Small machine shops still load lathes, washers and test racks by hand, which is dull and hard on the back. They want a floor-mounted six-axis robot arm that they can order from a catalogue, bolt into a ready-made cell and run two shifts a day. Parts and gripper together weigh up to 6 kg. Oil mist and fine dust settle on everything. Loose cables catch on bins, so the wiring and the gripper's air must reach the wrist inside the arm.

The cell exists. Its steel floor plate has four M10 threads on a 190 mm square, and two 8 mm dowels 208 mm apart, 72 mm ahead of the square's centre. Its cabinet has six 220 V servo drives, safety-rated axis limits and one heavy-duty plug, size 10B. If those limits ever fail, the three axes nearest the floor must still be stopped from full speed with the load on, and only small parts may be spent.

The maker is a machine builder with a general workshop. It can spend €60,000 on tooling for the whole arm, and two fitters assemble it.

| Need | Target or limit |
|---|---|
| Reach, base axis to wrist centre | 940 mm |
| Load, centred 80 mm from the tool face | 6 kg |
| Turn about the base | at least 300°, at 200°/s |
| Repeatability | ±0.1 mm |
| Motor ratings together | 2300 W |
| Mass | 60 kg at most |
| Width of the fixed base | 260 mm at most |
| Tool face | ISO 9409-1-40-4-M6 |
| Volume | 300 a year |
| Parts and assembly | €7,000 at most |

# The design

## What 6 kg asks at full stretch

I split the reach into a 75 mm shoulder offset, a 380 mm upper arm, and a forearm of 467 mm set 130 mm above the elbow axis: 75 + 380 + √(467² + 130²) = 939.8 mm.

With the upper arm and forearm level, the load hangs 380 + 467 + 117 + 80 = 1044 mm from the shoulder. It asks 6 × 9.81 × 1.044 = 61 N m there. The links and harness bring the total to an estimated 167 N m. The elbow needs about 71 N m and J5 about 12.5 N m; J4 needs as much when the wrist is bent to the side. The worst position is a little lower, with the forearm dipped until its weight lies level with the elbow. The load then hangs 380 + √(664² + 130²) = 1057 mm out, which alone takes J2 to 168 N m. The load and the drives on the roll axis, 9.5 kg at 130 mm, take J3 to √(71² + 12²) = 72 N m, and the castings take it further. Two shifts a day mean that these must fit the continuous ratings, not the peaks.

## Where the motors go

The wiring has to pass every joint, and the price allows few special parts. These two needs decide the layout.

| Choice | Taken | Passed over |
|---|---|---|
| J1 motor | upright inside the base, 54.5 mm off the axis, geared to a hollow reducer | in line under the reducer: it blocks the way for cables; beside the base: it uses up the 260 mm width |
| J2 and J3 | motor and reducer in line, cables led round the hub | hollow reducers with offset motors: simpler wiring, but a belt or gear stage more at each |
| Upper arm | one arm on the right side | a pair of arms: a second casting and bearing, and no free end for the motors |
| J4 | motor below the roll axis, belt to a hollow reducer | in line: no way through for the wrist's leads |
| J5 | motor across the fork's root, belt to the wrist | motor on the wrist axis: it widens the fork |

## Torque, axis by axis

Motors are bought servos with brakes and absolute encoders. A continuous rating is the lower of the reducer's limit and what the motor gives through it. J3, for example: 1.27 N m × 81 × 0.7 = 72 N m.

| Axis | Motor | Reduction | Needed, stretched level | Rated / peak, N m | Speed |
|---|---|---|---|---|---|
| J1 | 750 W | 89/20 × 27 = 120 | no weight to hold | 98 / 245 | 237°/s |
| J2 | 750 W | 121 | 167 | 167 / 412 | 267°/s |
| J3 | 400 W | 81 | 71 | 72 / 178 | 370°/s |
| J4 | 200 W | 31/19 × 50 = 82 | 12.5, wrist bent to the side | 22 / 55 | 337°/s |
| J5 | 100 W | 24/20 × 50 = 60 | 12.5 | 12.9 / 38 | 600°/s |
| J6 | 100 W | 50 | small, load near the axis | 7 / 23 | 588°/s |

J5 has next to no reserve, and J2 and J3 fall short with the forearm dipped. Larger drives would add cost, mass and watts, so as drawn the controller slows a stretched arm; the buyer has yet to agree to that.

J3's bearing also limits combined moves. It may take 258 N m of tilt. While J1 turns, the shares that J1, J2 and J3 use of their top speeds may add up to 110% at most, and J1 stays under 1500°/s². That keeps the tilt at an estimated 181 N m, or 255 N m if J1's brake falls in a power cut, only 3 N m short of the limit. That is too close for an estimate: the tilt must be worked out from the weighed links before release, and the 110% lowered if it comes out higher.

Repeatability calls for reducers with little play at the joints, so the one gear pair of our own sits ahead of J1's reducer. Its 0.2 mm of backlash shrinks to 0.2 / 44.5 / 27 = 0.00017 rad, or 0.16 mm at full reach.

The belts have 162 N of working pull. J4's peak asks (55 / (50 × 0.7) + 0.36) / 0.0247 = 78 N, J5's 57 N.

## Links that 300 a year can pay for

Ten pieces are hollow and complex. Dies for all of them would pass €60,000, and milling them from solid wastes most of the metal. Sand casting needs only patterns and core boxes. It asks for 1.2° of draft, 2.5 mm of stock on machined faces, and cores that can be held at the openings. Walls are 5.5 mm in the forearm and up to 9 mm in the base; aluminium at these walls should keep the arm under 60 kg.

The upper arm is loaded from one side, so it twists. I make its shank a closed box 58.5 mm thick and about 95 mm wide at the waist, open only at the hubs under one cover. Each hub hangs on a web, because the cables need an arc slot beside it. The ends of J2's web are the most heavily stressed spot: an estimated 54 MPa reversed, against about 60 MPa for this alloy in sand. A crack there drops the arm, so these ends must be thickened; by how much has to be worked out and fatigue-tested, and the cables lose some room.

| Pieces | Material | Process |
|---|---|---|
| Base, turret, upper arm, elbow housing, forearm tube, fork, wrist body, two caps, gear case | A356, T6 | sand cast, milled |
| Motor adapters, J3 hub, collar, J5 stub, J4 cable tube | 6061 | turned, drilled; collar and stub also milled |
| Four pulleys | 6061, hard anodised | turned, grooves milled |
| Pinion, centre gear | 16MnCr5 | turned, hobbed, hardened |
| Tool flange, J1 cable tube | C45 | turned, drilled; flange also milled |
| J2 and J3 stop rings | 7075 | turned, milled |
| Stop buffers | S235, zinc | turned |
| Cable guides | PA12 | laser sintered |
| J4 motor plate | 6061 | laser cut, milled |
| J5 motor plate, bottom plate, connector plate, junction bracket, lifting plate | S235, zinc | laser cut |
| Covers | 5052 | laser cut; oval ones also milled |
| Gaskets | NBR sheet | laser cut |
| Battery board | FR4 | etched, soldered |

## Stops that are spent

Rigid stops would overload the castings and reducers. On J1, a lug on the turret bends a 16 mm soft steel pin, which it meets at 171.4° each way. J2 and J3 each carry two soft steel cups on a ring inside the joint. A lug on the arm meets a cup 2° past the range and folds it.

J2's cup takes up 13 kN × 18.5 mm = 240 J, where a run-in at full speed brings an estimated 215 J and a free fall 238 J. J3's takes up 9 kN × 14 mm = 126 J against 112 J. On estimates 2 J is no margin: the pin and both cups must be sized anew, with the motor still pushing, and the stop rings, castings and reducer bearings behind them checked for the higher force. J3 may need a longer, softer cup instead: 9 kN, at least 37 mm to the side of its bearing, already tilt that with 333 N m, against 258.

## Cables and air

Three trunks, an earth wire and a 4 mm air tube rise through J1's 24 mm bore, beside J2's own two leads. At J2 and J3 a smooth nylon guide lifts the trunks through the arc slot, and they cross the axis freely to a clip in the arm. They plug into a bracket in the elbow, so that a harness can be changed in halves. Five lines go on through J4's 16 mm bore and twist over the 290 mm between that bracket and a clamp in the forearm. J6's two leads make one loose turn round a drum at J5. Two lithium cells behind the connector plate keep the encoders' turn counts with the power off.

## Building and servicing

Two fitters work upward from the base: J1 reducer and turret, gears and motor from below, then the J2 cartridge, upper arm, elbow, forearm and wrist. J2 and J3 are built as cartridges on the bench. Their input screws are reached through the grease ports in the hubs, so the motors come out on the cap side. J1's motor is the awkward one: the arm must be unbolted from the floor. Renewing a J2 or J3 cup means taking the link off. A motor takes its brake along and lets the link drop, so a hoist holds the arm in all these jobs. A lifting plate comes in the box: 10 mm steel, 70 mm wide, with an M8 eye bolt, for the four M5 threads on top of the elbow. The whole arm, 53 × 9.81 = 520 N, bends it over the 93 mm between the pads with 520 × 93 / 4 = 12 N m, or 12 MPa beside the eye; one M5 thread alone would hold some 5 kN.

For J1's motor the arm is lifted by this plate, with the upper arm near upright and the forearm level, and bolted by its four anchor holes to an open trestle; nobody works under it while it hangs. Unbolted it could tip: its weight lies under the eye, some 47 mm inside the foot's front edge, so 520 × 47 / 937 = 26 N at the height of the plate would push it over. For J2's motor the upper arm is first lowered forward and hung from the plate. For J3's, a sling round the forearm tube holds the forearm. A link that comes off hangs from both.

## Check against the brief

The model that follows still lacks the thicker web at J2 and the stops sized anew; both hold up its release. It also leaves out the bottom plate's gasket, the two lithium cells with their holders, and the lifting plate, which lies loose in the box.

| Target | Verdict |
|---|---|
| 940 mm reach | met: 939.8 mm, nominally 940 |
| 6 kg at 80 mm | continuous ratings missed at full stretch with the forearm dipped, where J2 needs an estimated 168 of its 167 N m and J3 more than its 72; J5 needs 12.5 of 12.9; holding at rest there to be tested, full speed there missed; will the buyer accept slower stretched moves, or larger drives and more than 2300 W? |
| 300° at 200°/s | met: 340° and 237°/s when the base turns alone; combined moves are slower |
| ±0.1 mm | to be tested; the play of J1's gear pair alone is 0.16 mm at full reach if the side of approach changes, so a program must always come to a close-fitting place, such as a chuck, from the same side |
| 2300 W, 220 V | met: 750 + 750 + 400 + 200 + 100 + 100 |
| 60 kg | about 53 kg, estimated from a similar arm; to be weighed |
| 260 mm base width | met: 230 mm |
| Floor plate, tool face, 10B plug | met: four holes for M10 screws on a 190 mm square, two 8 mm dowel holes 208 mm apart and 72 mm ahead; four M6 on a 40 mm circle round a 25 mm recess; a size 10B socket |
| Wiring and air inside | met as far as the wrist fork: the air ends at a port on its top, and a short hose goes on outside; there are no leads for a gripper; the buyer must say whether both will do, or a gripper cable and an inside way for the air must be added; life of the twisting leads to be tested |
| Dust and oil mist | to be tested; felt rings at J1 to J3 and gaskets under the covers, but the bottom plate still needs one, and the base's deck has no drains, so no hosing |
| Overrun stops | missed as drawn: J2's margin in a fall is 2 J, and a motor still pushing can add 412 N m × 0.29 rad = 120 J to the run-in's 215 J, against the cup's 240 J; once sized anew, J1's pin needs a bending test and the cups a crush test |
| Two shifts a day | missed as drawn: the ends of J2's web bear an estimated 54 of about 60 MPa, too near the limit for a part that holds up the arm; to be tested once they are thickened; reducer life and motor heat have yet to be worked out |
| €7,000, €60,000 tooling, 300 a year | not costed, which must be done before release; served by sand patterns, laser-cut plates, in-line drives and no encoders on the outputs |

design.py (build123d, millimetres) builds the pieces and their assembly, and ends with product, the parts list, where each made piece names the folder of its shop programs. Its other words: bodies: what moves as one, the first standing still; joins: how the copies of a body hold; joints: a tree, each at 0 in the pose drawn; flexible: thin and springy; couples: gears, screws, belts and cables; cables: drawn only; order: each copy with the way it comes from, and how far; show: about six seconds of the product at work; stands: false if it is held, hung or bolted down; mounted: what a wall, door or bench holds; hosted: borne by the machine named in part_of; part_of: the larger machine; in_place: wound, tied or threaded where it sits; yearly: how many are made in a year; spec: the ratings, loads, sizes and flows of such a product; drives: what moves each axis; tools: tool points with their payload. Part 1 of 6:

FILE: design.py
"""Six-axis industrial robot arm: 940 mm reach, 6 kg payload, 53 kg.

Each link is drawn in its own frame, with the upper arm upright and the forearm level: -x is forward, +y is the arm's side.
A casting is its skin (with draft and machining stock), less its room (the core), less its list of cuts.
"""
import math
from dataclasses import dataclass, replace
from functools import cache

from build123d import *


# ---------------------------------------------------------------- axes
SHOULDER_X, SHOULDER_Z = -75, 355  # J2 from J1 and from the foot
ARM_LENGTH = 380  # J2 to J3
ROLL_Z = 130  # J4 line above J3
WRIST_X = -467  # J5 from J3, along J4
FLANGE_X = -117  # flange face from J5
LOAD_OFFSET = 80  # of the rated load's centre from the flange face
SHOULDER_LEAN, ELBOW_DROP, WRIST_DROP = 7.5, 34.5, 48
ANCHOR_L, ANCHOR_SEAT = 30, 15.5  # the anchor screws reach below the foot, into the cell's floor plate

BASE = Pos(0, 0, ANCHOR_L - ANCHOR_SEAT)
ARM = BASE * Pos(SHOULDER_X, 0, SHOULDER_Z) * Rot(0, -SHOULDER_LEAN, 0)
ELBOW = ARM * Pos(0, 0, ARM_LENGTH) * Rot(0, -ELBOW_DROP, 0)
FOREARM = ELBOW * Pos(0, 0, ROLL_Z)
WRIST = FOREARM * Pos(WRIST_X, 0, 0) * Rot(0, -WRIST_DROP, 0)

# ---------------------------------------------------------------- shop sizes
DRAFT = 1.2  # degrees, from the parting
STOCK = 2.5  # on machined faces of castings
LEAD_IN = 0.5
EDGE_BREAK = 0.4  # on cut edges that a hand meets, where a piece is too long for the tumbler
GAP = 1  # at each turning seam
EDGE_BLEND = 4
GASKET_T, GASKET_GAP, COVER_T = 1, 0.8, 3  # soft NBR sheet, squeezed 20% by its cover's screws (M4 at 1.2 N m)
PITCH = {3: 0.5, 4: 0.7, 5: 0.8, 6: 1, 8: 1.25, 10: 1.5, 12: 1}
TAP_DRILL = {3: 2.5, 4: 3.3, 5: 4.2, 6: 5, 8: 6.8, 10: 8.5}
CLEARANCE = {3: 3.4, 4: 4.5, 5: 5.5, 6: 6.6, 8: 9, 10: 11}
HEAD_D = {3: 5.5, 4: 7, 5: 8.5, 6: 10, 8: 13, 10: 16}  # ISO 4762
KEY_AF = {3: 2.5, 4: 3, 5: 4, 6: 5, 8: 6, 10: 8}
COUNTERBORE = {3: 6.5, 4: 8, 5: 10, 6: 11, 8: 15}
DRILL_POINT, JIG_POINT = 140, 118  # carbide drills on the mill, HSS in a jig
DOWEL_D, DOWEL_L = 4, 10
DOWEL_SLOT = (5, 4.04)  # length and width, where a dowel of a bought reducer clocks a piloted piece
PORT_D, PORT_PITCH, PORT_PLUG_L, PORT_SINK_D = 10, 1, 8, 15  # grease ports, for taper plugs DIN 906 M10 x 1
CORD, CORD_SEAT, CORD_ROOM = 2, 1.5, 2.8  # O-rings: cord, depth and width of the recess; squeezed 25%, filled 75%
KEY_ROOM, KEY_RELIEF = 0.2, 3  # over a parallel key DIN 6885, and the groove in which a blind keyway runs out
FELT_W, FELT_SEAT, FELT_STRIP, FELT_H = 3, 2.5, 3.5, 4  # a face groove, and the oiled felt in it that seals the seams of J1 to J3, squeezed to 3 x 3.5
NOTCH_D, NOTCH_L = 3, 4  # zero marks, which the labels cover

UP = (Align.CENTER, Align.CENTER, Align.MIN)
DOWN = (Align.CENTER, Align.CENTER, Align.MAX)
SIDE = Plane.XZ  # sketches seen from the left: x to the rear, z up


def top(z, x=0, y=0):
    return Plane((x, y, z), (1, 0, 0), (0, 0, 1))


def under(z, x=0, y=0):
    return Plane((x, y, z), (1, 0, 0), (0, 0, -1))


def left(y, x=0, z=0):
    return Plane((x, y, z), (1, 0, 0), (0, -1, 0))


def right(y, x=0, z=0):
    return Plane((x, y, z), (1, 0, 0), (0, 1, 0))


def rear(x, y=0, z=0):
    return Plane((x, y, z), (0, 1, 0), (1, 0, 0))


def front(x, y=0, z=0):
    return Plane((x, y, z), (0, 1, 0), (-1, 0, 0))


def polar(radius, angle):
    return radius * math.cos(math.radians(angle)), radius * math.sin(math.radians(angle))


def ring(pcd, count, start=0):
    return [polar(pcd / 2, start + 360 * k / count) for k in range(count)]


def grid(xs, ys):
    return [(x, y) for x in xs for y in ys]


def flipped(points):
    """The same points, seen from the other side."""
    return [(x, -y) for x, y in points]


# ---------------------------------------------------------------- machined features
@dataclass
class Holes:
    """A pattern of holes that open on a face. kind: drill, tap or ream. sink: the counterbore's diameter and depth."""
    name: str
    face: Plane
    points: list
    d: float
    depth: float
    kind: str = "drill"
    through: bool = False
    sink: tuple = (0, 0)
    fine: float = 0  # the pitch, if it isn't coarse
    point: float = DRILL_POINT

    @property
    def pitch(self):
        return self.fine or PITCH[self.d]

    @property
    def drill_d(self):
        return (self.d - self.fine if self.fine else TAP_DRILL[self.d]) if self.kind == "tap" else round(self.d - 0.2, 2) if self.kind == "ream" else self.d

    @property
    def drill_depth(self):
        return self.depth + (0 if self.through or self.kind == "drill" else 3 * self.pitch if self.kind == "tap" else 1)

    def tools(self):
        r, (sink_d, sink_depth) = self.d / 2, self.sink
        outline = [(0, 0), (sink_d / 2, 0), (sink_d / 2, -sink_depth), (r, -sink_depth)] if sink_d else [(0, 0), (r, 0)]
        outline.append((r, -self.depth))
        if not self.through and self.kind != "drill":
            outline += [(self.drill_d / 2, -self.depth), (self.drill_d / 2, -self.drill_depth)]
        outline.append((0, -self.drill_depth - (0 if self.through else self.drill_d / 2 / math.tan(math.radians(self.point / 2)))))
        return [self.face.location * Pos(x, y) * spun(outline) for x, y in self.points]


@dataclass
class Bore:
    """A round seat or spot face, height deep above its floor. hole: what the core leaves open; boss: a spigot left standing; fit: H7, with a lead-in."""
    name: str
    face: Plane
    d: float
    height: float
    hole: float = 0
    boss: float = 0
    fit: bool = False
    points: tuple = ((0, 0),)

    def tools(self):
        outline = [(self.boss / 2, 0), (self.d / 2, 0), (self.d / 2, self.height), (self.boss / 2, self.height)]
        if self.fit and not self.boss:
            outline[2:3] = [(self.d / 2, self.height - LEAD_IN), (self.d / 2 + LEAD_IN, self.height)]
        return [self.face.location * Pos(x, y) * spun(outline) for x, y in self.points]


@dataclass
class Facing:
    """A flat that the face mill crosses along the face's x."""
    name: str
    face: Plane
    length: float
    width: float
    height: float = 2 * STOCK

    def tools(self):
        return [self.face.location * Solid.make_box(self.length, self.width, self.height, top(0, -self.length / 2, -self.width / 2))]


@dataclass
class Pocket:
    """A flat-bottomed recess of any outline. band: how far in from the outline there is metal."""
    name: str
    face: Plane
    outline: Face
    height: float
    band: float = 0

    def tools(self):
        return [self.face.location * Solid.extrude(self.outline, (0, 0, self.height))]


@dataclass
class Groove:
    """What an end mill of this width cuts round a circle of diameter d, or straight down if d is 0. The face is its floor."""
    name: str
    face: Plane
    d: float
    width: float
    height: float

    def tools(self):
        inner, outer = max(0, (self.d - self.width) / 2), (self.d + self.width) / 2
        return [self.face.location * spun([(inner, 0), (outer, 0), (outer, self.height), (inner, self.height)])]


def tapped(name, face, points, size, depth, through=False):
    return Holes(name, face, points, size, depth, "tap", through)


def clearance(name, face, points, size, depth, sunk=0):
    return Holes(name, face, points, CLEARANCE[size], depth, "drill", True, (COUNTERBORE[size], sunk) if sunk else (0, 0))


def grease_ports(face, points, depth, sunk=0):
    return Holes("grease ports", face, points, PORT_D, depth, "tap", True, (PORT_SINK_D, sunk) if sunk else (0, 0), fine=PORT_PITCH)


def felt_groove(face, d):
    return Groove("felt groove", face.offset(-FELT_SEAT), d, FELT_W, FELT_SEAT)


def zero_notch(face, radius, angle):
    """One of an axis's two zero marks, 1 deep in the rim of its seam."""
    return Groove("zero notch", face.shift_origin(face.from_local_coords(polar(radius + NOTCH_D / 2 - 1, angle))).offset(-NOTCH_L), 0, NOTCH_D, NOTCH_L + 1)


def dowel_hole(face, point):
    return Holes("dowel hole", face, [point], DOWEL_D, DOWEL_L / 2 + 0.5, "ream")


def dowel_slot(face, point):
    """It points at the pilot, so that the dowel sets the angle alone and its distance from the axis is free."""
    depth = DOWEL_L / 2 + 0.5
    with BuildSketch(mode=Mode.PRIVATE) as outline:
        with Locations(point):
            SlotOverall(*DOWEL_SLOT, rotation=math.degrees(math.atan2(point[1], point[0])))
    return Pocket("dowel slot", face.offset(-depth), outline.face(), depth)


def cord_seat(face, d):
    """The recess for an O-ring, at the mouth of a pilot bore."""
    return Bore("O-ring recess", face.offset(-CORD_SEAT), d + 2 * CORD_ROOM, CORD_SEAT, hole=d)


def machine(cuts):
    """Takes the listed features out of the part being built."""
    for feature in cuts:
        add(feature.tools(), mode=Mode.SUBTRACT)


# ---------------------------------------------------------------- plain bodies
def broken(profile):
    """A profile with its corners (r, z, chamfer) cut."""
    out = []
    for before, here, after in zip([profile[-1], *profile], profile, [*profile[1:], profile[0]]):
        corner = Vector(here[:2])
        cuts = [corner + (Vector(p[:2]) - corner).normalized() * here[2] for p in (before, after)] if len(here) > 2 else [corner]
        out += [(p.X, p.Y) for p in cuts]
    return out


def spun(profile):
    """A profile (r, z), revolved about z."""
    return Solid.revolve(Face(Wire.make_polygon([(r, 0, z) for r, z in broken(profile)])), 360, Axis.Z)


def rounded(*corners):
    """A flat outline through corners (x, y) or (x, y, radius)."""
    with BuildSketch(mode=Mode.PRIVATE) as outline:
        Polygon(*[c[:2] for c in corners], align=None)
        for x, y, radius in [c for c in corners if len(c) > 2]:
            fillet(outline.vertices().sort_by_distance((x, y, 0))[0], radius)
    face = outline.face()
    return face if face.normal_at().Z > 0 else -face


def oblong(x0, x1, y0, y1, radius=0):
    return rounded(*[(*c, radius) if radius else c for c in ((x0, y0), (x1, y0), (x1, y1), (x0, y1))])


def disc(d, x=0, y=0):
    return Face(Wire.make_circle(d / 2, top(0, x, y)))


def sector(r0, r1, a0, a1, corner, shifts=(0, 0)):
    """Part of a ring, between two angles. shifts: each end is parallel to its radius, and so far anticlockwise of it."""
    with BuildSketch(mode=Mode.PRIVATE) as part:
        with BuildLine():
            ends = {r: [a + math.degrees(math.asin(shift / r)) for a, shift in zip((a0, a1), shifts)] for r in (r0, r1)}
            arcs = [CenterArc((0, 0), r, start, stop - start) for r, (start, stop) in ends.items()]
            for end in (0, 1):
                Line(arcs[0] @ end, arcs[1] @ end)
        make_face()
        fillet(part.vertices(), corner)
    face = part.face()
    return face if face.normal_at().Z > 0 else -face


def wedge(angle, inset, reach=120):
    """What lies between the radii at plus and minus angle, and so far from both."""
    apex, (x, y) = inset / math.sin(math.radians(angle)), polar(reach, angle)
    return rounded((apex, 0), (apex + x, -y), (apex + reach, 0), (apex + x, y))


def drafted(x0, x1, z0, z1):
    """A large block whose four sides draw from the parting."""
    return slab(oblong(x0, x1, z0, z1), 130, 130)


def rise(run):
    return run * math.tan(math.radians(DRAFT))


def slab(outline, near, far, bevel=0, blend=0):
    """An outline in the parting plane y = 0, drawn out to y = -near and y = far with draft; its two faces' edges are bevelled or blended."""
    halves = []
    for depth in (near, far):
        with BuildPart(mode=Mode.PRIVATE) as half:
            extrude(SIDE * outline, amount=depth, taper=DRAFT)
            if bevel:
                chamfer(half.faces().sort_by(Axis.Y)[0].edges(), bevel)
            if blend:
                fillet(half.faces().sort_by(Axis.Y)[0].edges(), blend)
        halves.append(half.solid())
    return halves[0].fuse(halves[1].mirror(SIDE))


# ---------------------------------------------------------------- bought drive units
@dataclass(frozen=True)
class Motor:
    """An AC servo with brake and absolute encoder. The flange is at z = 0, the shaft points up, the plugs face +x."""
    watts: int
    frame: float
    length: float
    flange: float
    pilot: float
    pcd: float
    screw: int
    screws: int
    shaft: float
    shaft_l: float
    key: float
    end_screw: int
    grams: int
    end_plugs: bool = False  # both sockets stand on its end face

    @property
    def label(self):
        return f"{self.watts} W" + " end-wired" * self.end_plugs

    @property
    def keyway(self):
        """From the axis to the floor of a hub's keyway."""
        return round(self.shaft / 2 + 0.4 * self.key + KEY_ROOM, 1)

    @property
    def key_span(self):
        """Where its parallel key begins and ends, from the flange."""
        return 7, self.shaft_l - self.key

    @property
    def holes(self):
        return ring(self.pcd, self.screws, 45)

    @property
    def plugs(self):
        """Power and encoder sockets, along z."""
        return -0.5 * self.length, 10 - self.length

    @property
    def plug_h(self):
        return self.frame / 10 + 1


@dataclass(frozen=True)
class Reducer:
    """A reducer with its own output bearing. It seats on z = 0 and its output looks up. Pairs are (diameter, z)."""
    flange: tuple  # diameter, from z, to z
    back: tuple
    nose: tuple
    out: tuple
    pilot: float
    core: tuple  # carrier or flexspline: diameter, and the z where the output's disc begins
    bore: float
    holes: tuple  # case screws: circle, count, size, first angle
    out_holes: tuple
    out_depth: float
    keeper: tuple = ()  # circle and size

    @property
    def case_points(self):
        return ring(*self.holes[:2], self.holes[3])

    @property
    def out_points(self):
        return ring(*self.out_holes[:2], self.out_holes[3])

    @property
    def dowel(self):
        return polar(self.out_holes[0] / 2, 0)

    @property
    def keepers(self):
        """Two threads between the case screws, which hold the unit on its motor adapter until it is built in."""
        return ring(self.keeper[0], 2, self.holes[3] + 90 + 180 / self.holes[1])


STRAIN_WAVE_HOLLOW_OD = 95  # flange diameter
STRAIN_WAVE_HOLLOW_FT = 8  # flange thickness
STRAIN_WAVE_HOLLOW_PCD = 84  # flange bolt circle
STRAIN_WAVE_HOLLOW_N = 12  # flange screws
STRAIN_WAVE_HOLLOW_HOLE = 3.5  # flange screw holes
STRAIN_WAVE_HOLLOW_BODY = 74  # body diameter below and above the flange, h7 below
STRAIN_WAVE_HOLLOW_DEPTH = 25.5  # body below the seat
STRAIN_WAVE_HOLLOW_OUTZ = 19  # output face above the seat
STRAIN_WAVE_HOLLOW_L = 51.5  # length of the hollow shaft, which is the length over all
STRAIN_WAVE_HOLLOW_BORE = 21  # free bore for cables
STRAIN_WAVE_HOLLOW_SHAFT = 26  # shaft diameter at the output
STRAIN_WAVE_HOLLOW_OUTD = 62  # output face diameter
STRAIN_WAVE_HOLLOW_OPCD = 46  # output bolt circle
STRAIN_WAVE_HOLLOW_ON = 8  # output threads
STRAIN_WAVE_HOLLOW_OM = 4  # output thread
STRAIN_WAVE_HOLLOW_IND = 34  # input end diameter, h7
STRAIN_WAVE_HOLLOW_IPCD = 27.5  # input bolt circle
STRAIN_WAVE_HOLLOW_IM = 3  # input threads, six, for a pulley or rotor

PILOT_H, PLUG_W, UNIT_PLAY, SLIP, TIGHT = 3, 12, 0.3, 0.04, 0.02
MOTOR_750 = Motor(750, 80, 121, 8, 70, 90, 6, 4, 19, 35, 6, 5, 2800)
MOTOR_400 = Motor(400, 60, 114, 7, 50, 70, 5, 4, 14, 30, 5, 5, 1500)
MOTOR_200 = replace(MOTOR_400, watts=200, length=96, grams=1200)
MOTOR_100 = Motor(100, 40, 92, 5, 30, 46, 4, 2, 8, 25, 3, 3, 550)
MOTOR_J6 = replace(MOTOR_100, end_plugs=True)
J1_UNIT = Reducer((147, 0, 16), (116, -23), (116, 32), (100, 37), 60, (99, 25), 31, (133, 12, 6, 15), (82, 6, 8, 30), 0)  # hollow cycloidal 10C
J2_UNIT = Reducer((145, 0, 11), (116, -4.5), (112, 53), (96, 60), 40, (95, 29), 22, (133, 12, 6, 0), (58, 8, 8, 22.5), 22, (133, 4))  # cycloidal 20E
J3_UNIT = Reducer((110, 0, 22), (88, 2.5), (86, 22), (85, 34), 0, (63.5, 29), 70, (102, 12, 4, 15), (77, 16, 4, 0), 8.5, (100, 3))  # hat-type strain wave 25, with a recess in each face
J4_UNIT = Reducer((STRAIN_WAVE_HOLLOW_OD, 0, STRAIN_WAVE_HOLLOW_FT), (STRAIN_WAVE_HOLLOW_BODY, -STRAIN_WAVE_HOLLOW_DEPTH), (STRAIN_WAVE_HOLLOW_BODY, STRAIN_WAVE_HOLLOW_OUTZ - 1), (STRAIN_WAVE_HOLLOW_OUTD, STRAIN_WAVE_HOLLOW_OUTZ),
                  0, (), STRAIN_WAVE_HOLLOW_BORE, (STRAIN_WAVE_HOLLOW_PCD, STRAIN_WAVE_HOLLOW_N, 3, 15), (STRAIN_WAVE_HOLLOW_OPCD, STRAIN_WAVE_HOLLOW_ON, STRAIN_WAVE_HOLLOW_OM, 22.5), 6)  # hollow strain wave 20
J5_UNIT = Reducer((70, -6, 0), (54, -9.5), (57, 9), (50, 13), 0, (49, 3), 8, (64, 8, 3, 22.5), (24, 8, 4, 22.5), 8.5)  # flat strain wave 20
J6_UNIT = Reducer((73, 0, 6), (52, -3), (58, 27), (42, 28), 0, (35.5, 18), 11, (65, 8, 3, 22.5), (34, 8, 3, 22.5), 8.5)  # strain wave 14
J1_RATIO, J2_RATIO, J3_RATIO, J4_RATIO, J5_RATIO, J6_RATIO = 27, 121, 80, 50, 50, 50

# ---------------------------------------------------------------- base
BASE_R, BASE_WALL, SEAM_Z = 107, 9, 216
FOOT, FOOT_T, FOOT_CORNER, FOOT_RELIEF, RELIEF_W = 230, 17, 20, 2.5, 116
ANCHORS = grid((-95, 95), (-95, 95))
FOOT_DOWELS = [(-72, -104), (-72, 104)]
BOX_X, BOX_W, BOX_TOP, BOX_CORNER, BOX_WALL = 189, 136, 192, 25, 8
DECK_UNDER, DECK_TOP, DECK_PAD, J1_FELT = 196, 212, 160, 205
BOTTOM_Z, BOTTOM_T, BOTTOM_R, BOTTOM_TAIL = 6, 2, 108, (118, 54)  # bottom plate
BOTTOM_SCREWS = [polar(102.5, a) for a in (50, 135, 225, 310)] + grid((111,), (-30, 30))
PANEL, PANEL_T = (-65, 65, 4, 164), 4  # connector plate: y and z
PANEL_WINDOW = (-51, 51, 18, 150)
PANEL_SCREWS = grid((-58, 58), (12, 84, 156))
PLUG_Z, PLUG_SCREWS, PLUG_CUTOUT = 40, grid((-41.5, 41.5), (-16, 16)), (66, 35)  # heavy-duty connector, size 10B
PLUG_SIZE, PLUG_FLANGE, SOCKET_L, HOOD_L, GLAND_Y = (73, 43), (93, 4), 29, 68, 17
HOOD_RIBS = range(40, 65, 6)  # its grip
AIR_INLET, UNION_HOLE, UNION_ENDS, EARTH_POINT = (40, 76), 12.4, (-12, 15), (-40, 76)
BOARD_SIZE, BOARD_T, BOARD_Z, BOARD_POST, BOARD_POST_D = (84, 56), 1.6, 116, 8, 4.2  # battery carrier
BOARD_SCREWS = grid((-38, 38), (-24, 24))
CELL_ROWS, CELL_START, CELL_SPAN, HOLDER_PEGS = (5, -14), -27, 52, [(2.75, 6), (49.25, -6)]  # two AA holders
# J1 stop: the turret's lug meets a soft steel pin at 171.4 degrees each way. The pin yields at 7 kN, takes up the 135 J of a run-in at full speed and load
# by bending 18 mm, and is then renewed. Its boss, which bears 110 MPa, hangs in the box on a cross rib
STOP_X, STOP_PIN, STOP_SEAT, STOP_BOSS_D, STOP_RIB = 120, (16, 70), (162, BOX_TOP + 1), 32, (8, 166)  # pin's diameter and length; seat from and to; rib's width and lower edge
BOX_FLOOR = FOOT_RELIEF + 10
CLIP_W, CLIP_BAND, CLIP_LEGS, CLIP_EAR = 12, 2.3, 1.8, 7  # P-clips: width, band with its lining, legs, and from the lining to the screw
TRUNK_CLIP, J2_LEAD_CLIP, TURRET_CLIP, FORK_CLIP = 18, 12, 22, 9  # their bores
LEDGE_SCREWS, LEDGE_Z, LEDGE_T = grid((0,), (83, -83)), 52, 16  # the base's two clips hang under ledges

# ---------------------------------------------------------------- J1 drive
# Each gear gives half of the backlash. It lets the centres close by 0.27: four pilot fits take 0.11 at most, the quench 0.1 and the gear case's second set-up 0.02. At J1 it is 0.6 minutes of arc.
MODULE, PINION_TEETH, GEAR_TEETH, BACKLASH = 1, 20, 89, 0.2
GEAR_CENTRES = MODULE * (PINION_TEETH + GEAR_TEETH) / 2
J1_MOTOR_Z, GEAR_Z, GEAR_W = 129, 177, 10
J1_HUB_D, J1_HUB_Z, GEAR_SCREWS = 52, -27, ring(41, 6)
PINION_HUB, PINION_START, PINION_NECK, PINION_TEETH_Z = (32, 32), 5, 16.5, (43, 54)  # hub diameter and length; gap to the motor; neck; teeth from and to
CASE_FLANGE_T, CASE_R, CASE_FLOOR, CASE_ROOM, TOWER = 14, 58, 163, (98, 175), 78
J1_TUBE, J1_TUBE_Z, J1_TUBE_SCREWS, TUBE_FLANGE_T = (28, 24, 48), 160, ring(39, 3, 60), 3
J1_TUBE_PILOT, J1_TUBE_GROOVE = 10, (3.5, 6.5)  # the tube's pilot in the reducer, and its O-ring's groove
J1_SEAL = (28, 40, 7)
CASE_SCREWS = [polar(J1_UNIT.holes[0] / 2, a) for a in range(60, 301, 60)]  # the gear case's own, between the reducer's
# Grease goes in low in the gear case, behind the connector plate, rises through gears and reducer, and leaves by the output and the turret's right side
FILLER_X, FILLER_Z = 94, 141
OUTLET, OUTLET_D, OUTLET_Z, OUTLET_Y, OUTLET_RING = polar(J1_UNIT.out_holes[0] / 2, 60), 5, 254, 104, 8

# ---------------------------------------------------------------- turret
DISC_R, DISC_TOP, DISC_WALL = 108, 263, 9
TURRET_SEAT = DECK_TOP + J1_UNIT.out[1]
TURRET_FLOOR = 271
LUG_X, LUG_W, LUG_TOP = -130, 20, 237
BARREL_R, BARREL_NEAR, BARREL_WALL = 80.5, -96, 9
ARM_Y = 76  # inner face of the upper arm
CHEEK_NEAR, CHEEK_FAR, CHEEK_X, CHEEK_FRONT = 62, 73, 85, -101
SADDLE_X = 18  # the back of the saddle under the barrel, from the J2 axis
CHEEK_KNEE, CHEEK_SLOPE = 336, 34  # where its back turns into the slope, and that slope in degrees
CHEEK_BOSSES, CHEEK_BOSS_D, CHEEK_BOSS_Y = grid((18, 62), (282, 315)), 17, -65
J2_RING, J2_SEAT_Y, J2_MOTOR_Y, J2_PORT = (5, 19), 32, 12, (0, 48.5)
CHEEK_WALL, TURRET_CLIP_Z = 7, 286
TURRET_CLIP_X, TURRET_CLIP_Y = -TURRET_CLIP / 2 - CLIP_BAND, -TURRET_CLIP / 2 - CLIP_EAR  # its screw; the leads stand over the J1 tube
SERVICE_COVER, SERVICE_WINDOW, SERVICE_SCREWS = (76, 44), (56, 28), grid((-33, 33), (-14, 14))  # one on the cheek's back, one beside the J4 belt
CHEEK_HATCH = rear(CHEEK_X - 1, -8, 290)
SHOULDER_CAP, SHOULDER_CAP_PCD = (158, 124), 144  # rim and face
CAP_FACE_Y, CAP_WALL, CAP_SEAT, CAP_NOTCH = -115, 5, 6, 14
CAP_RECESS = (106, 3.3)  # milled in the shoulder cap, 2.5 clear of the motor: diameter, and the wall that is left
CAP_H = BARREL_NEAR - GASKET_T - CAP_FACE_Y

# ---------------------------------------------------------------- upper arm
ARM_T, ARM_BEVEL, ARM_WALL, ARM_STEP = 61, 11, 8, 2.5  # the shank's inner face stands a step back from the two seams
ARM_OUT, ARM_MID, END_BEVEL = ARM_Y + ARM_T, ARM_Y + ARM_T / 2, 4  # the outer bevel narrows round the ends
ARM_ROWS = [(0, -82, 82), (30, -79, 77), (58, -74, 62), (90, -67, 51), (130, -60, 45), (180, -54, 42), (230, -51, 43), (285, -51, 48), (330, -57, 57), (ARM_LENGTH, -66, 66)]  # z, front edge, rear edge
J2_RANGE, J3_RANGE, OVERRUN = (-80, 98), (-95, 80), 2  # degrees forward and down; the buffers touch so much further on
J2_HUB_Y, J3_HUB_Y = J2_SEAT_Y + J2_UNIT.out[1], ARM_Y
J3_RING, J3_PILOT, J3_MOTOR_Y, J3_SEAT_Y = (3, 15), 84, 10, 23
J3_HUB_D, J3_HUB_FLANGE, J3_HUB_PILOT, J3_HUB_BORE, J3_HUB_PCD = 66, 7, 26, 12, 41  # the turned hub between the J3 reducer and the arm
J3_HUB_L, J3_HUB_SCREWS, J3_HUB_DOWEL = J3_HUB_Y - J3_SEAT_Y - J3_UNIT.out[1], ring(J3_HUB_PCD, 8, 22.5), polar(J3_HUB_PCD / 2, 0)
WEB_UNDER, WEB_TOP, DECK_T = 90, 111, 7  # each hub hangs on a web; a deck carries it on into the shank
ROOM_W, ROOM_CORNER, ROOM_PLAY, CAST_PLAY = 18.5, 3.3, 1.5, 4  # the milled room in which a stop runs; how far what moves keeps from a milled face, and the guide from the cast web
J2_HUB_BEVEL, J3_HUB_BEVEL, NECK_ROUND = 6, 3, 11  # along each hub and its web, under the guide's bend; the radius in which a hub runs into its web
J2_SINK, J3_SINK, J3_PLUG_SINK = 8.5, 10, 20  # for the heads of the output screws, and for J3's grease plug
ARM_EARTH, EARTH_PAD = (14, 84), WEB_TOP + 1.5
ARM_COVER_EDGE = [(-66, 40), (58, 35), (29, 120), (29, 270), (52, 350), (-52, 350), (-38, 290), (-38, 170)]  # between its round ends
SHANK_SCREWS = [(-52.5, 70), (38, 70), (-30, 128), (10, 128), (-22, 260), (14, 260), (-37.5, 315), (34, 315)]
RING_FLOOR, BANK_TOP, HORN_TOP = 8, 74, WEB_UNDER - ROOM_PLAY  # stop rings: each horn stands on a bank, which spreads its load over the case screws
BANK_SPAN, HORN_BACK, GUIDE_EAR, GUIDE_SCREW = (21, 99), 34, (12, 33), 27  # degrees from the guide
BUFFER_ANGLE, BUFFER_Y, BUFFER_FLOOR, BUFFER_STROKE = 66, 82.5, 2, 17  # a buffer lies square to the radius at this angle, and crushes through so many degrees
TRUNK_D, AIR_D, EARTH_D = 7.5, 4, 3
GUIDE_W, GUIDE_WALL, GUIDE_SIDE, GUIDE_FOOT, GUIDE_BEND, TRUMPET_R, TRUMPET_H, TIE = 31, 2.5, 6, 8, 23, 16, 13, (4.8, 1.3)  # cable guides
LANE_Y = WEB_TOP + CLIP_BAND + TRUNK_CLIP / 2  # the harness crosses both axes at this level


@dataclass(frozen=True)
class Crossing:
    """Where the harness passes from a housing into the upper arm. A guide on the housing's stop ring lifts it through an arc slot beside the hub, and turns it
    to cross the axis in free air to a clip on the arm. Angles are seen from the left, from the rear upward.."""
    unit: Reducer
    seat: float  # y of the reducer's seat
    z: float  # of the axis, along the arm
    shank: float  # the way to the arm's other end, in the arm
    sweep: tuple  # the same in the housing, at the two ends of the range
    angle: float  # of the guide, in the housing
    bore: float  # radii: of the housing, of the arm's room, of the hub and of the trunks' way up
    room: float
    hub: float
    lane: float
    entry: float  # y at which the trunks have turned up into the guide
    buffer: tuple  # the stop's crush cups: diameter, wall, length, and distance from the axis
    clip: tuple  # distance and angle, in the arm
    felt: float
    window: tuple  # the corners by which the arm's opening reaches past the clip
    screws: tuple  # the cover's screws: radius, and angles

    @property
    def web(self):
        """The middle of the web and of its stop lug, in the arm: opposite the guide at half travel."""
        return self.angle + 180 - sum(self.sweep) / 2 + self.shank

    @property
    def ring(self):
        return self.unit.nose[0] / 2 + 0.5, self.room - ROOM_PLAY

    @property
    def floor(self):
        """Top of the stop ring."""
        return self.seat + self.unit.flange[2] + RING_FLOOR

    @property
    def lug(self):
        """The angle from the guide to the middle of the stop lug, when that touches a buffer."""
        return 180 - abs(self.sweep[1] - self.sweep[0]) / 2 - OVERRUN

    @property
    def guide_screws(self):
        return [polar(self.lane, way * GUIDE_SCREW) for way in (-1, 1)]

    def case_angles(self, first=0, last=180):
        """Of the reducer's case screws that stand between these angles from the guide, on either side."""
        count = self.unit.holes[1]
        return [way * a for a in ((k + 0.5) * 360 / count for k in range(count // 2)) if first < a < last for way in (-1, 1)]

    def case_points(self, first=0, last=180):
        return [polar(self.unit.holes[0] / 2, a) for a in self.case_angles(first, last)]

    @property
    def ring_screws(self):
        """The case screws that go through the stop ring: all but the two under its horns."""
        return self.case_points(last=HORN_BACK) + self.case_points(BUFFER_ANGLE)

    @property
    def cover_screws(self):
        return [polar(self.screws[0], a) for a in self.screws[1]]

    @property
    def clip_place(self):
        """The clip's screw, which stands behind the harness; that runs along y."""
        return right(WEB_TOP, 0, self.z).location * Rot(0, 0, 90 - self.clip[1]) * Pos(0, -self.clip[0]) * Rot(0, 0, 90 - self.shank) * Pos(TRUNK_CLIP / 2 + CLIP_EAR, 0)


J2_CROSSING = Crossing(J2_UNIT, J2_SEAT_Y, 0, 90, tuple(90 + a for a in J2_RANGE), 315, 73, 73.5, 52, 62.5, 78, (12, 1.5, 32, 63), (100, 102), 153.4,
                       ((-50, 40), (38, 45), (10, 120), (-37, 120)), (72.5, (0, 180, 240, 300)))
J3_CROSSING = Crossing(J3_UNIT, J3_SEAT_Y, ARM_LENGTH, 270, tuple(270 - a for a in J3_RANGE), 90, 55.5, 56.5, 37, 49.5, 75, (10, 1.25, 24, 47.5), (90, 262.5), 119,
                       ((-34, -35), (-27, -112), (17, -112), (32, -35)), (56.5, (0, 60, 120, 180)))
CROSSINGS, J2_NOSE_ROOM = (J2_CROSSING, J3_CROSSING), J2_UNIT.nose[0] + 2 * ROOM_PLAY
ARM_COVER_SCREWS = SHANK_SCREWS + [(x, c.z + z) for c in CROSSINGS for x, z in c.cover_screws]

# ---------------------------------------------------------------- elbow
HEAD_FRONT, HEAD_REAR, HEAD_HALF, HEAD_H, HEAD_BEVEL, ELBOW_WALL = -116, 90, 61, 130, 13, 6.5
NOSE_R, NOSE_ANGLE = 60, 32
KEEL_HALF, KEEL_BEVEL, KEEL_BOTTOM, KEEL_FRONT, KEEL_TOE = 50, 11, -63.5, -104, -60
ELBOW_BOSS_R, ELBOW_BOSS_BORE, J3_BOSS_R = 60, 97, 61.8
ELBOW_CAP, ELBOW_CAP_PCD = (120, 93), 108
PADS_X, PAD_SIZE, PAD_TOP, PAD_SCREWS = (-40, 53), (24, 76), 202, (-25, 25)
DUCT = (-24, 24, 104)  # the trunks' way from the J3 guide into the head: x from, x to, top
DUCT_Y, DUCT_WALL, NOSE_WALL, BULKHEAD_TOP = ARM_Y - 2 * GAP, 7, 12, 55
HATCH_WINDOW = (-35, 35, 54, 178)  # rear cover
HATCH = [(-32, 43, 6), (32, 43, 6), (46, 66, 10), (46, 186, 6), (-46, 186, 6), (-46, 66, 10)]
HATCH_SCREWS = grid((-24, 24), (48,)) + grid((-41, 41), (84, 132, 180))
BELT_HATCH = right(HEAD_HALF + 4, -80, 126).rotated((0, 90, 0))
# The junction bracket hangs on a rib under the roof. The motors' leads end in its sockets from the front; the trunks plug in from behind, at the rear cover
RIB_X, RIB_T, RIB_Z = 12, 12, 165
JUNCTION, JUNCTION_T, JUNCTION_SCREWS, JUNCTION_AIR = (-34, 34, 122, 178), 2, grid((-18, 18), (172,)), (21, 155)  # y and z
HOUSING_L, GRIP_L, EAR, BARB = 20, 10, 2, 0.6  # of each plug and socket: its housing and its cable grip; a socket's snap ears
SHROUD_WALL, NOSE_PLAY = 0.8, 0.2  # a socket's end walls, and the room on each side of the plug's nose


@dataclass(frozen=True)
class Coupling:
    """A keyed, latching plug and its panel socket, with two rows of crimp contacts.."""
    poles: int
    pitch: float
    amps: int
    at: tuple  # y and z on the bracket

    @property
    def size(self):
        return self.poles / 2 * self.pitch + 1.2, 2 * self.pitch + 1.2

    @property
    def cutout(self):
        half, high = self.size[0] / 2 + EAR + 0.1, self.size[1] / 2 + 1.1
        return Pos(*self.at) * oblong(-half, half, -high, high)


ELBOW_POWER, WRIST_POWER, SIGNALS = Coupling(12, 4.2, 9, (-15, 155)), Coupling(12, 3, 5, (-19, 131)), Coupling(20, 3, 5, (13, 131))  # J3 and J4; J5 and J6; their four encoders
COUPLINGS = {"Elbow power": ELBOW_POWER, "Wrist power": WRIST_POWER, "Signal": SIGNALS}

# ---------------------------------------------------------------- belt drives, HTD 5M
# A belt 9 wide has 162 N of working pull. J4's peak torque asks 78 N of it and J5's 57; they are set to 45 and 30 N a span.
BELT_PITCH, BELT_W, BELT_LAND, BELT_BACK, BELT_TOOTH = 5, 9, 0.57, 1.17, (2.8, 2.06)
GROOVE_R, GROOVE_DEPTH, GROOVE_FLANK, GROOVE_TIP = 1.56, 2.16, 7, 0.48  # the HTD 5M groove: its round floor, depth, flank angle and tip radius
J4_MOTOR_TEETH, LARGE_TEETH, SMALL_TEETH, J5_TEETH, PULLEY_FACE, PULLEY_FLANGE = 19, 31, 20, 24, 10, 1.8
PULLEY_L, PULLEY_MID = PULLEY_FLANGE + PULLEY_FACE, PULLEY_FLANGE + PULLEY_FACE / 2
J4_BELT_TEETH, J4_CENTRES = 42, 41.39
J5_BELT_TEETH, J5_CENTRES = 67, 112.46
J4_HUB_D, J4_HUB_Z, J4_PULLEY_SCREWS = STRAIN_WAVE_HOLLOW_IND, STRAIN_WAVE_HOLLOW_OUTZ + 1 - STRAIN_WAVE_HOLLOW_L, ring(STRAIN_WAVE_HOLLOW_IPCD, 6)
J4_SHAFT, J4_RECESS = (STRAIN_WAVE_HOLLOW_SHAFT, STRAIN_WAVE_HOLLOW_OUTZ + 1), (STRAIN_WAVE_HOLLOW_SHAFT + 5, 1)  # the hollow shaft's diameter and end; the pilot recess round it
J4_BELT_X = HEAD_FRONT - J4_HUB_Z - PILOT_H + PULLEY_MID
# The J4 motor's plate lies on four pads with heat paste, about 1 K/W to the casting. It swings about its lower right screw, pushed by a jack screw in the right wall.
J4_PAD_X, J4_PLATE_T, J4_PLATE_HALF, J4_PADS, J4_PAD_D = -57, 8, 31, grid((26, -26), (-4, 22)), 14
J4_SWING, J4_JACK = (-3.5, 2), (24, 30)  # degrees, from slack to tight; the jack screw's height over the J4 axis, and its length
J4_MOTOR_X = J4_PAD_X + J4_PLATE_T
PLATE_T, PLATE_SLIDE = 5, 3
J5_MOTOR_Y, J5_BELT_Y, J5_PLATE_SCREWS = -34.5, -58.2, grid((-12,), (-28.5, 28.5))
J5_HUB_D, J5_HUB_Z, J5_PULLEY_SCREWS = 20, -14.5, ring(13, 4)
MOTOR_HUB_START, MOTOR_HUB_WALL, WASHER_T = 9.5, 3, 0.8  # a motor pulley's hub: from the motor's flange, and over the key's groove

# ---------------------------------------------------------------- forearm
COLLAR_R, COLLAR_X, COLLAR_SPIGOT = 58, -147, 84
COLLAR_SCREWS = ring(107.5, 12)
J4_TUBE, J4_TUBE_END, J4_TUBE_SCREWS = (19, 16, 36), -60, ring(28, 3, 90)
ROLL_LANES, ROLL_LEADS = ring(9.6, 5, 90), (AIR_D, 4.5, 4.5, 4, 4)  # five leads side by side in the J4 tube: air, J5 and J6 power, J6 and J5 encoder
CLAMP_X, CLAMP_D, CLAMP_T = -300, 48, 6  # the seat of their rubber clamp
TUBE_FLANGE_X, TUBE_END, TUBE_R, TUBE_BORE, TUBE_WALL = -155, -309, (49.5, 47), (80, 44), 5.5
FLUTE_END, FLUTE_TIP, FLUTE_FLOOR, FLUTE_R, FLUTE_FLANK = -298, -164, 33.5, 6.5, 35
SEAT_D, SEAT_W, SEAT_CIRCLE = 32, 4, 104  # a disc cutter faces the end of each flute for its screw's head, and nicks the flanks
FLUTE_ANGLES = range(30, 360, 60)
FORK_SCREWS, FORK_SPIGOT = [polar(41, a) for a in FLUTE_ANGLES], 58
FORK_R, FORK_HALF, FORK_GAP, FORK_BRIDGE, FORK_POCKET_R = 47, 68, 35.5, -389, 38
FORK_FLOOR, FORK_CHAMBER, FORK_WALL = 43, 35, 5.5  # seat of the J5 reducer, half height of the motor chamber at its mouth
J5_MOTOR_X = WRIST_X + J5_CENTRES
FORK_PAD, FORK_PAD_TOP, FORK_PORTS = (-366, -316, 23), 52, [(-329, -14), (-329, 14), (-356, 0)]
FORK_PAD_BLEND = [(-5, 0), (1, 0.3), (2.7, 1.3), (4.3, 3.5), (25, 7)]  # down from the pad's top, and outward
OVAL_R, OVAL_CENTRES, OVAL_BOSS_R = 42.5, 111, 4.5
OVAL_PANEL_R, OVAL_RIM_T = 33.5, COVER_T - GASKET_GAP  # a cover's rim lies flush with the fork, round a raised panel
OVAL_SCREWS = [*grid((-OVAL_CENTRES / 2 - 38.7, OVAL_CENTRES / 2 + 38.7), (0,)), *grid((-25.5, 25.5), (-FORK_POCKET_R, FORK_POCKET_R))]
OVAL_X = WRIST_X + OVAL_CENTRES / 2
ZERO_BOSS_D, ZERO_POINT = 11, polar(48, 170)  # at the left cheek's tip: with the wrist straight, a 4 mm pin goes through it into the wrist body
OVAL_SEAT = FORK_HALF - COVER_T
J5_BEARING, J5_BEARING_Y = (50, 65, 7), 37.5  # 6810
STUB_BORE, STUB_SPIGOT, STUB_SCREWS = 28, 34, ring(41, 4, 45)
STUB_FLOAT = 0.3  # the bearing centres the stub, and finds its own depth, before the stub's screws are tightened
DRUM_D, DRUM_END, DRUM_SLOT, DRUM_ROUND, FORK_CLIP_AT = 34, 63, (0, 132), 1.4, (-385, -14.5)  # the J6 leads roll on the stub's drum, and enter it between these angles, past its rounded ends
# Ahead of the slot a tie clamps them to the drum in a rubber sleeve, so that nothing moves from there to the motor
SLEEVE_SPAN, SLEEVE_T, SLEEVE_Y, SLEEVE_LANES, SLEEVE_SQUEEZE = (128, 166), 6.5, 52, (55.25, 59.75), 0.4
SLEEVE_R, STUB_TIE, STUB_TIE_ANGLE = (DRUM_D + SLEEVE_T) / 2, (3.6, 1.1), 150

# ---------------------------------------------------------------- wrist
WRIST_FRONT, WRIST_REAR, WRIST_HALF, WRIST_H, WRIST_SIDE = -74, 47, 31, 74, 33
WRIST_ROOM, WRIST_WALL = (-22, 26, 26), 5.5  # y from, y to, half height at its two mouths
WRIST_COVER_SCREWS = grid((-17, 17), (-31, 31))
NOSE_PLUG = (-25, -31.5)  # an accessory thread in the nose face, shut by a screw
J6_SEAT_X, J6_MOTOR_X, J6_ADAPTER_D, J6_SEAM = -77, -65, 56, 14
FLANGE_D, FLANGE_RECESS, FLANGE_PCD = 50, (25, 6), 40  # ISO 9409-1-40-4-M6


# ---------------------------------------------------------------- base
def bottom_outline(play):
    with BuildSketch(mode=Mode.PRIVATE) as plate:
        Circle(BOTTOM_R + play)
        add(oblong(0, BOTTOM_TAIL[0] + play, -BOTTOM_TAIL[1] - play, BOTTOM_TAIL[1] + play, 12 + play))
        fillet(plate.vertices().filter_by(lambda v: abs(math.hypot(v.X, v.Y) - BOTTOM_R - play) < 0.01 and abs(abs(v.Y) - BOTTOM_TAIL[1] - play) < 0.01), 12 - play)
    return plate.face()

@cache
def base_skin():
    half, lean, low = FOOT / 2, rise(FOOT / 2), -STOCK - rise(FOOT / 2)
    with BuildPart(mode=Mode.PRIVATE) as foot:
        extrude(top(low) * rounded((-half, -half, FOOT_CORNER), (half, -half, FOOT_CORNER), (half + lean, 0), (half, half, FOOT_CORNER), (-half, half, FOOT_CORNER), (-half - lean, 0)), amount=2 * FOOT_T)
        add(slab(oblong(-FOOT, FOOT, low, FOOT_T + lean), half + 1, half + 1), mode=Mode.INTERSECT)
        fillet(foot.edges().filter_by(lambda e: e.bounding_box().min.Z > FOOT_T - 1 and e.bounding_box().size.X < FOOT), 2.5)
    back = BOX_X + STOCK + rise(BOX_W / 2)
    with BuildPart(mode=Mode.PRIVATE) as box:  # the connector box, blended into the column
        add(slab(rounded((0, -1.5), (back, -1.5), (back, BOX_TOP + 1.5, BOX_CORNER + 3), (0, BOX_TOP + 1.5)), BOX_W / 2, BOX_W / 2, blend=3.5))
        with Locations(top(-10)):
            Cylinder(BASE_R, SEAM_Z + 10, rotation=(0, 0, 180), align=UP)
        fillet(box.edges(Select.NEW), 6)
        with Locations(top(-2)):
            Box(FOOT + 20, FOOT + 20, 20, align=DOWN, mode=Mode.SUBTRACT)
    with BuildPart() as skin:
        with BuildSketch(Plane.XZ):  # the column, with its blend into the foot
            add(rounded((0, 1), (BASE_R + 6, 1), (BASE_R + 6, FOOT_T - 1), (BASE_R, FOOT_T + 2.5, 7), (BASE_R, SEAM_Z + STOCK), (0, SEAM_Z + STOCK + lean)))
        revolve(axis=Axis.Z)
        add(box.part)
        add(foot.part)
        with Locations(top(BOX_TOP - 2, STOP_X)):  # stock round the stop pin
            Cone(STOP_PIN[0] / 2 + 5, STOP_PIN[0] / 2 + 3, STOP_SEAT[1] + 1.5 - BOX_TOP + 2, align=UP)
    return skin.part


@cache
def base_room(prints=12):
    inner, side = BASE_R - BASE_WALL, BOX_W / 2 - BOX_WALL
    y0, y1, z0, z1 = PANEL_WINDOW
    deck_bore = J1_UNIT.back[0] / 2 - STOCK
    with BuildPart() as room:
        with BuildSketch(Plane.XZ):  # under the deck, through it and over it
            add(rounded((0, -prints), (inner, -prints), (inner, DECK_UNDER + 4, 5), (DECK_PAD / 2 + 4, DECK_UNDER + 4), (DECK_PAD / 2 - 2, DECK_UNDER - STOCK), (deck_bore, DECK_UNDER - STOCK), (deck_bore, DECK_TOP + STOCK),
                        (DECK_PAD / 2 - 4, DECK_TOP + STOCK), (DECK_PAD / 2, DECK_TOP - 2), (inner, DECK_TOP - 2, 5), (inner, SEAM_Z + prints), (0, SEAM_Z + prints)))
        revolve(axis=Axis.Z)
        revolve(Rot(0, 0, -35) * (SIDE * oblong(inner - 8, inner + 2.5, BOX_TOP - 20, DECK_UNDER + 3, 2)), Axis.Z, 70)  # room for the gear case
        extrude(left(side) * rounded((50, BOX_FLOOR), (BOX_X - 10, BOX_FLOOR, 5), (BOX_X - 10, BOX_TOP - BOX_WALL, BOX_CORNER - BOX_WALL), (50, BOX_TOP - BOX_WALL)), amount=2 * side)
        extrude(top(-prints) * oblong(50, 103, -45, 45, 8), amount=prints + 20)  # way in for the motor
        extrude(rear(BOX_X - 15) * oblong(y0, y1, z0, z1, 10), amount=15 + prints)
        extrude(left(side + 1) * oblong(STOP_X - STOP_RIB[0] / 2, STOP_X + STOP_RIB[0] / 2, STOP_RIB[1], BOX_TOP, 3), amount=2 * side + 2, mode=Mode.SUBTRACT)
        add(Pos(STOP_X, 0) * spun([(0, STOP_SEAT[0] - 9), (STOP_BOSS_D / 2, STOP_SEAT[0] - 9, 4), (STOP_BOSS_D / 2, BOX_TOP), (0, BOX_TOP)]), mode=Mode.SUBTRACT)
        for x, y in LEDGE_SCREWS:
            ends = sorted(math.copysign(run, y) for run in (abs(y) - 7, BASE_R))
            extrude(top(LEDGE_Z) * oblong(x - 7, x + 7, *ends, 5), amount=LEDGE_T, mode=Mode.SUBTRACT)
    return room.part


BASE_CUTS = [
    Facing("foot", under(0), FOOT + 8, FOOT + 8),
    Facing("relief along the foot", under(FOOT_RELIEF, 38), 320, RELIEF_W, 6),
    Facing("relief across the foot", under(FOOT_RELIEF).rotated((0, 0, 90)), FOOT + 8, RELIEF_W, FOOT_RELIEF),
    Facing("underside of the box", under(FOOT_RELIEF, 157.5).rotated((0, 0, 90)), BOX_W + 8, 80, 6),
    Pocket("recess for the bottom plate", under(BOTTOM_Z), bottom_outline(0.5), BOTTOM_Z, band=18),
    Bore("underside of the deck", under(DECK_UNDER), DECK_PAD + 6, STOCK, hole=J1_UNIT.back[0] - 2 * STOCK),
    tapped("bottom plate screws", under(BOTTOM_Z), flipped(BOTTOM_SCREWS[:4]), 4, 9),
    tapped("bottom plate screws in the box", under(BOTTOM_Z), flipped(BOTTOM_SCREWS[4:]), 4, 7, True),
    tapped("clip screws", under(LEDGE_Z), flipped(LEDGE_SCREWS), 5, 10),
    clearance("anchor holes", under(0), ANCHORS, 10, FOOT_T),
    Holes("locating dowel holes", under(0), FOOT_DOWELS, 8, 9, "ream"),
    Bore("top rim", top(SEAM_Z), 2 * BASE_R + 4, 2 * STOCK + 0.5, hole=2 * (BASE_R - BASE_WALL) - 1),
    Bore("reducer seat", top(DECK_TOP), DECK_PAD, STOCK, hole=J1_UNIT.back[0] - 2 * STOCK),
    Bore("reducer pilot", top(DECK_UNDER - STOCK), J1_UNIT.back[0], DECK_TOP - CORD_SEAT - DECK_UNDER + STOCK, hole=J1_UNIT.back[0] - 2 * STOCK, fit=True),
    cord_seat(top(DECK_TOP), J1_UNIT.back[0]),
    felt_groove(top(SEAM_Z), J1_FELT),
    zero_notch(top(SEAM_Z), BASE_R, 270),
    tapped("reducer and gear case screws", top(DECK_TOP), J1_UNIT.case_points + CASE_SCREWS, 6, DECK_TOP - DECK_UNDER, True),
    Bore("stop seat", top(STOP_SEAT[1], STOP_X), STOP_PIN[0] + 8, 8),
    Holes("stop pin's hole", top(STOP_SEAT[1]), [(STOP_X, 0)], STOP_PIN[0], STOP_SEAT[1] - STOP_SEAT[0], "ream"),
    Bore("anchor spot faces", top(ANCHOR_SEAT), 21, 3, points=ANCHORS),
    Facing("rear face", rear(BOX_X, 0, BOX_TOP / 2), BOX_W + 8, BOX_TOP + 4),
    tapped("connector plate screws", rear(BOX_X), PANEL_SCREWS, 4, 8),
]


def make_base():
    with BuildPart() as base:
        add(base_skin())
        add(base_room(), mode=Mode.SUBTRACT)
        machine(BASE_CUTS)
    return base.part


# ---------------------------------------------------------------- turret
def service_outline(size, play=0):
    length, width = (side / 2 + play for side in size)
    return oblong(-length, length, -width, width, 8 + play)


def way_in(crossing, far):
    """The harness enters a housing's bore here, under a bevelled edge; far is the y of the wall beside it."""
    r, low = crossing.bore, crossing.floor - RING_FLOOR
    section = rounded((r - 8, low), (r + 26, low, 4), (r + 26, far, 4), (r + 3, far), (r - 3, far + 5), (r - 8, far + 5))
    return right(0).location * Rot(0, 0, -crossing.angle - 20) * Solid.revolve(SIDE * section, 40, Axis.Z)


def cheek_outline(inset=0):
    slope = math.tan(math.radians(CHEEK_SLOPE))
    knee, back, nose = CHEEK_KNEE - inset / 2, CHEEK_X + 1.5 - inset, CHEEK_FRONT + inset
    low = DISC_TOP if inset else DISC_TOP - 8
    ends = [(-30, low, 6), (back, low, 6)] if inset else [(nose, low), (back, low)]
    return rounded(*ends, (back, knee, 36 - inset), (-30, knee + (back + 30) * slope), *([] if inset else [(nose, SHOULDER_Z)]))


@cache
def turret_skin():
    low, lean = SEAM_Z + GAP - STOCK, rise(DISC_R)
    far = ARM_Y - GAP + STOCK
    with BuildPart(mode=Mode.PRIVATE) as cheek:  # the cheek, with its blend into the disc
        add(slab(cheek_outline(), CHEEK_NEAR, CHEEK_FAR, blend=5))
        add(Solid.extrude(rear(-DISC_R, 1 - CHEEK_NEAR, DISC_TOP) * rounded((0, -3), (-16, -3), (-16, -1.5), (-2, 1.5, 7), (0, 14)), (DISC_R + CHEEK_X - 6, 0, 0)))
        saddle = rounded((-30, -3), (34, -3), (34, -1.5), (SADDLE_X, 1, 5), (SADDLE_X, 13.5, 5), (32, 23), (-30, 23))  # it fills the wedge between barrel and disc
        add(Solid.extrude(left(1 - CHEEK_NEAR, SHOULDER_X, DISC_TOP) * saddle, (-1, CHEEK_NEAR - DISC_R + 14, 0)))
        with Locations((0, 0, low)):
            Cylinder(DISC_R - 2.5, 250, align=UP, mode=Mode.INTERSECT)
    with BuildPart() as skin:
        with BuildSketch(Plane.XZ):
            add(rounded((0, low - 10), (DISC_R, low - 10), (DISC_R, DISC_TOP + 1.5, 4), (0, DISC_TOP + 1.5)))
        revolve(axis=Axis.Z)
        add(drafted(-FOOT, FOOT, low - lean + 0.5, DISC_TOP + lean - 1), mode=Mode.INTERSECT)
        add(cheek.part)
        add(slab(oblong(LUG_X, -DISC_R + 4, low - 0.3, LUG_TOP, 1.5), LUG_W / 2, LUG_W / 2, blend=1))
        add(right(0, SHOULDER_X, SHOULDER_Z).location * spun([(0, BARREL_NEAR - STOCK), (BARREL_R - rise(-BARREL_NEAR), BARREL_NEAR - STOCK), (BARREL_R, 0), (BARREL_R - rise(far), far), (0, far)]))
        high, r = -CHEEK_BOSS_Y - CHEEK_NEAR, CHEEK_BOSS_D / 2
        boss = Solid.revolve(SIDE * rounded((0, -1), (r + 3, -1), (r + 3, -0.2), (r - 0.5, 0.2, 2), (r - 1.5, high, 1.5), (0, high)), 360, Axis.Z)
        add([left(-CHEEK_NEAR, x, z).location * boss for x, z in CHEEK_BOSSES])
    return skin.part


@cache
def turret_room(prints=12):
    axis, inner, (ring0, ring1) = right(0, SHOULDER_X, SHOULDER_Z).location, BARREL_R - BARREL_WALL - 1, J2_RING
    mouth, pilot = SHOULDER_CAP_PCD / 2 - 6, J2_UNIT.back[0] / 2 - STOCK
    with BuildPart() as room:
        add(axis * spun([(0, BARREL_NEAR - prints), (mouth, BARREL_NEAR - prints), (mouth, BARREL_NEAR + 14), (inner, BARREL_NEAR + 24), (inner, ARM_Y + prints), (0, ARM_Y + prints)]))
        extrude(left(CHEEK_FAR - CHEEK_WALL) * cheek_outline(9), amount=CHEEK_FAR + CHEEK_NEAR - CHEEK_WALL - 9)
        with Locations(top(DISC_TOP - 1)):  # boss over the J1 screws
            Cone(56, 48, TURRET_FLOOR - DISC_TOP + 1, align=UP, mode=Mode.SUBTRACT)
        add(axis * spun([(pilot, ring0), (inner + 5, ring0 - 1), (inner + 5, ring1 + STOCK), (pilot, ring1 + STOCK)]), mode=Mode.SUBTRACT)  # the J2 seat
        add(Pos(SHOULDER_X, 0, SHOULDER_Z) * way_in(J2_CROSSING, CHEEK_FAR - CHEEK_WALL))
        extrude(CHEEK_HATCH.offset(-12) * service_outline(SERVICE_WINDOW), amount=14 + prints)
        with BuildPart(mode=Mode.PRIVATE) as hollow:  # under the barrel
            extrude(top(DISC_TOP - 14) * rounded((-60, -52, 5), (-76, -52, 5), (-93, -22, 20), (-93, 22, 20), (-72, 62, 5), (-60, 62, 5)), amount=30)
            add(axis * spun([(0, -100), (BARREL_R, -100), (BARREL_R, 100), (0, 100)]), mode=Mode.SUBTRACT)
        add(hollow.part)
        with BuildSketch(Plane.XZ):  # under the skirt, and up through the floor
            add(rounded((0, SEAM_Z - prints), (DISC_R - DISC_WALL, SEAM_Z - prints), (DISC_R - DISC_WALL, DISC_TOP - 10, 6), (58, DISC_TOP - 10), (50, TURRET_SEAT - STOCK), (J1_UNIT.pilot / 2 - STOCK, TURRET_SEAT - STOCK),
                        (J1_UNIT.pilot / 2 - STOCK, TURRET_FLOOR + 14), (0, TURRET_FLOOR + 14)))
        revolve(axis=Axis.Z)
        extrude(front(TURRET_CLIP_X, TURRET_CLIP_Y, TURRET_CLIP_Z) * oblong(-8, 8, -8, 20, 6), amount=20, mode=Mode.SUBTRACT)  # boss of the harness clip
        extrude(right(OUTLET[1] + 8, OUTLET[0], OUTLET_Z) * oblong(-8, 8, -8, 6, 4), amount=DISC_R - OUTLET[1], mode=Mode.SUBTRACT)  # rib round the grease outlet
        extrude(right(OUTLET_Y - PORT_PLUG_L - 10, OUTLET[0], OUTLET_Z) * disc(2 * PORT_D + 2), amount=20, mode=Mode.SUBTRACT)  # and the boss of its plug
    return room.part
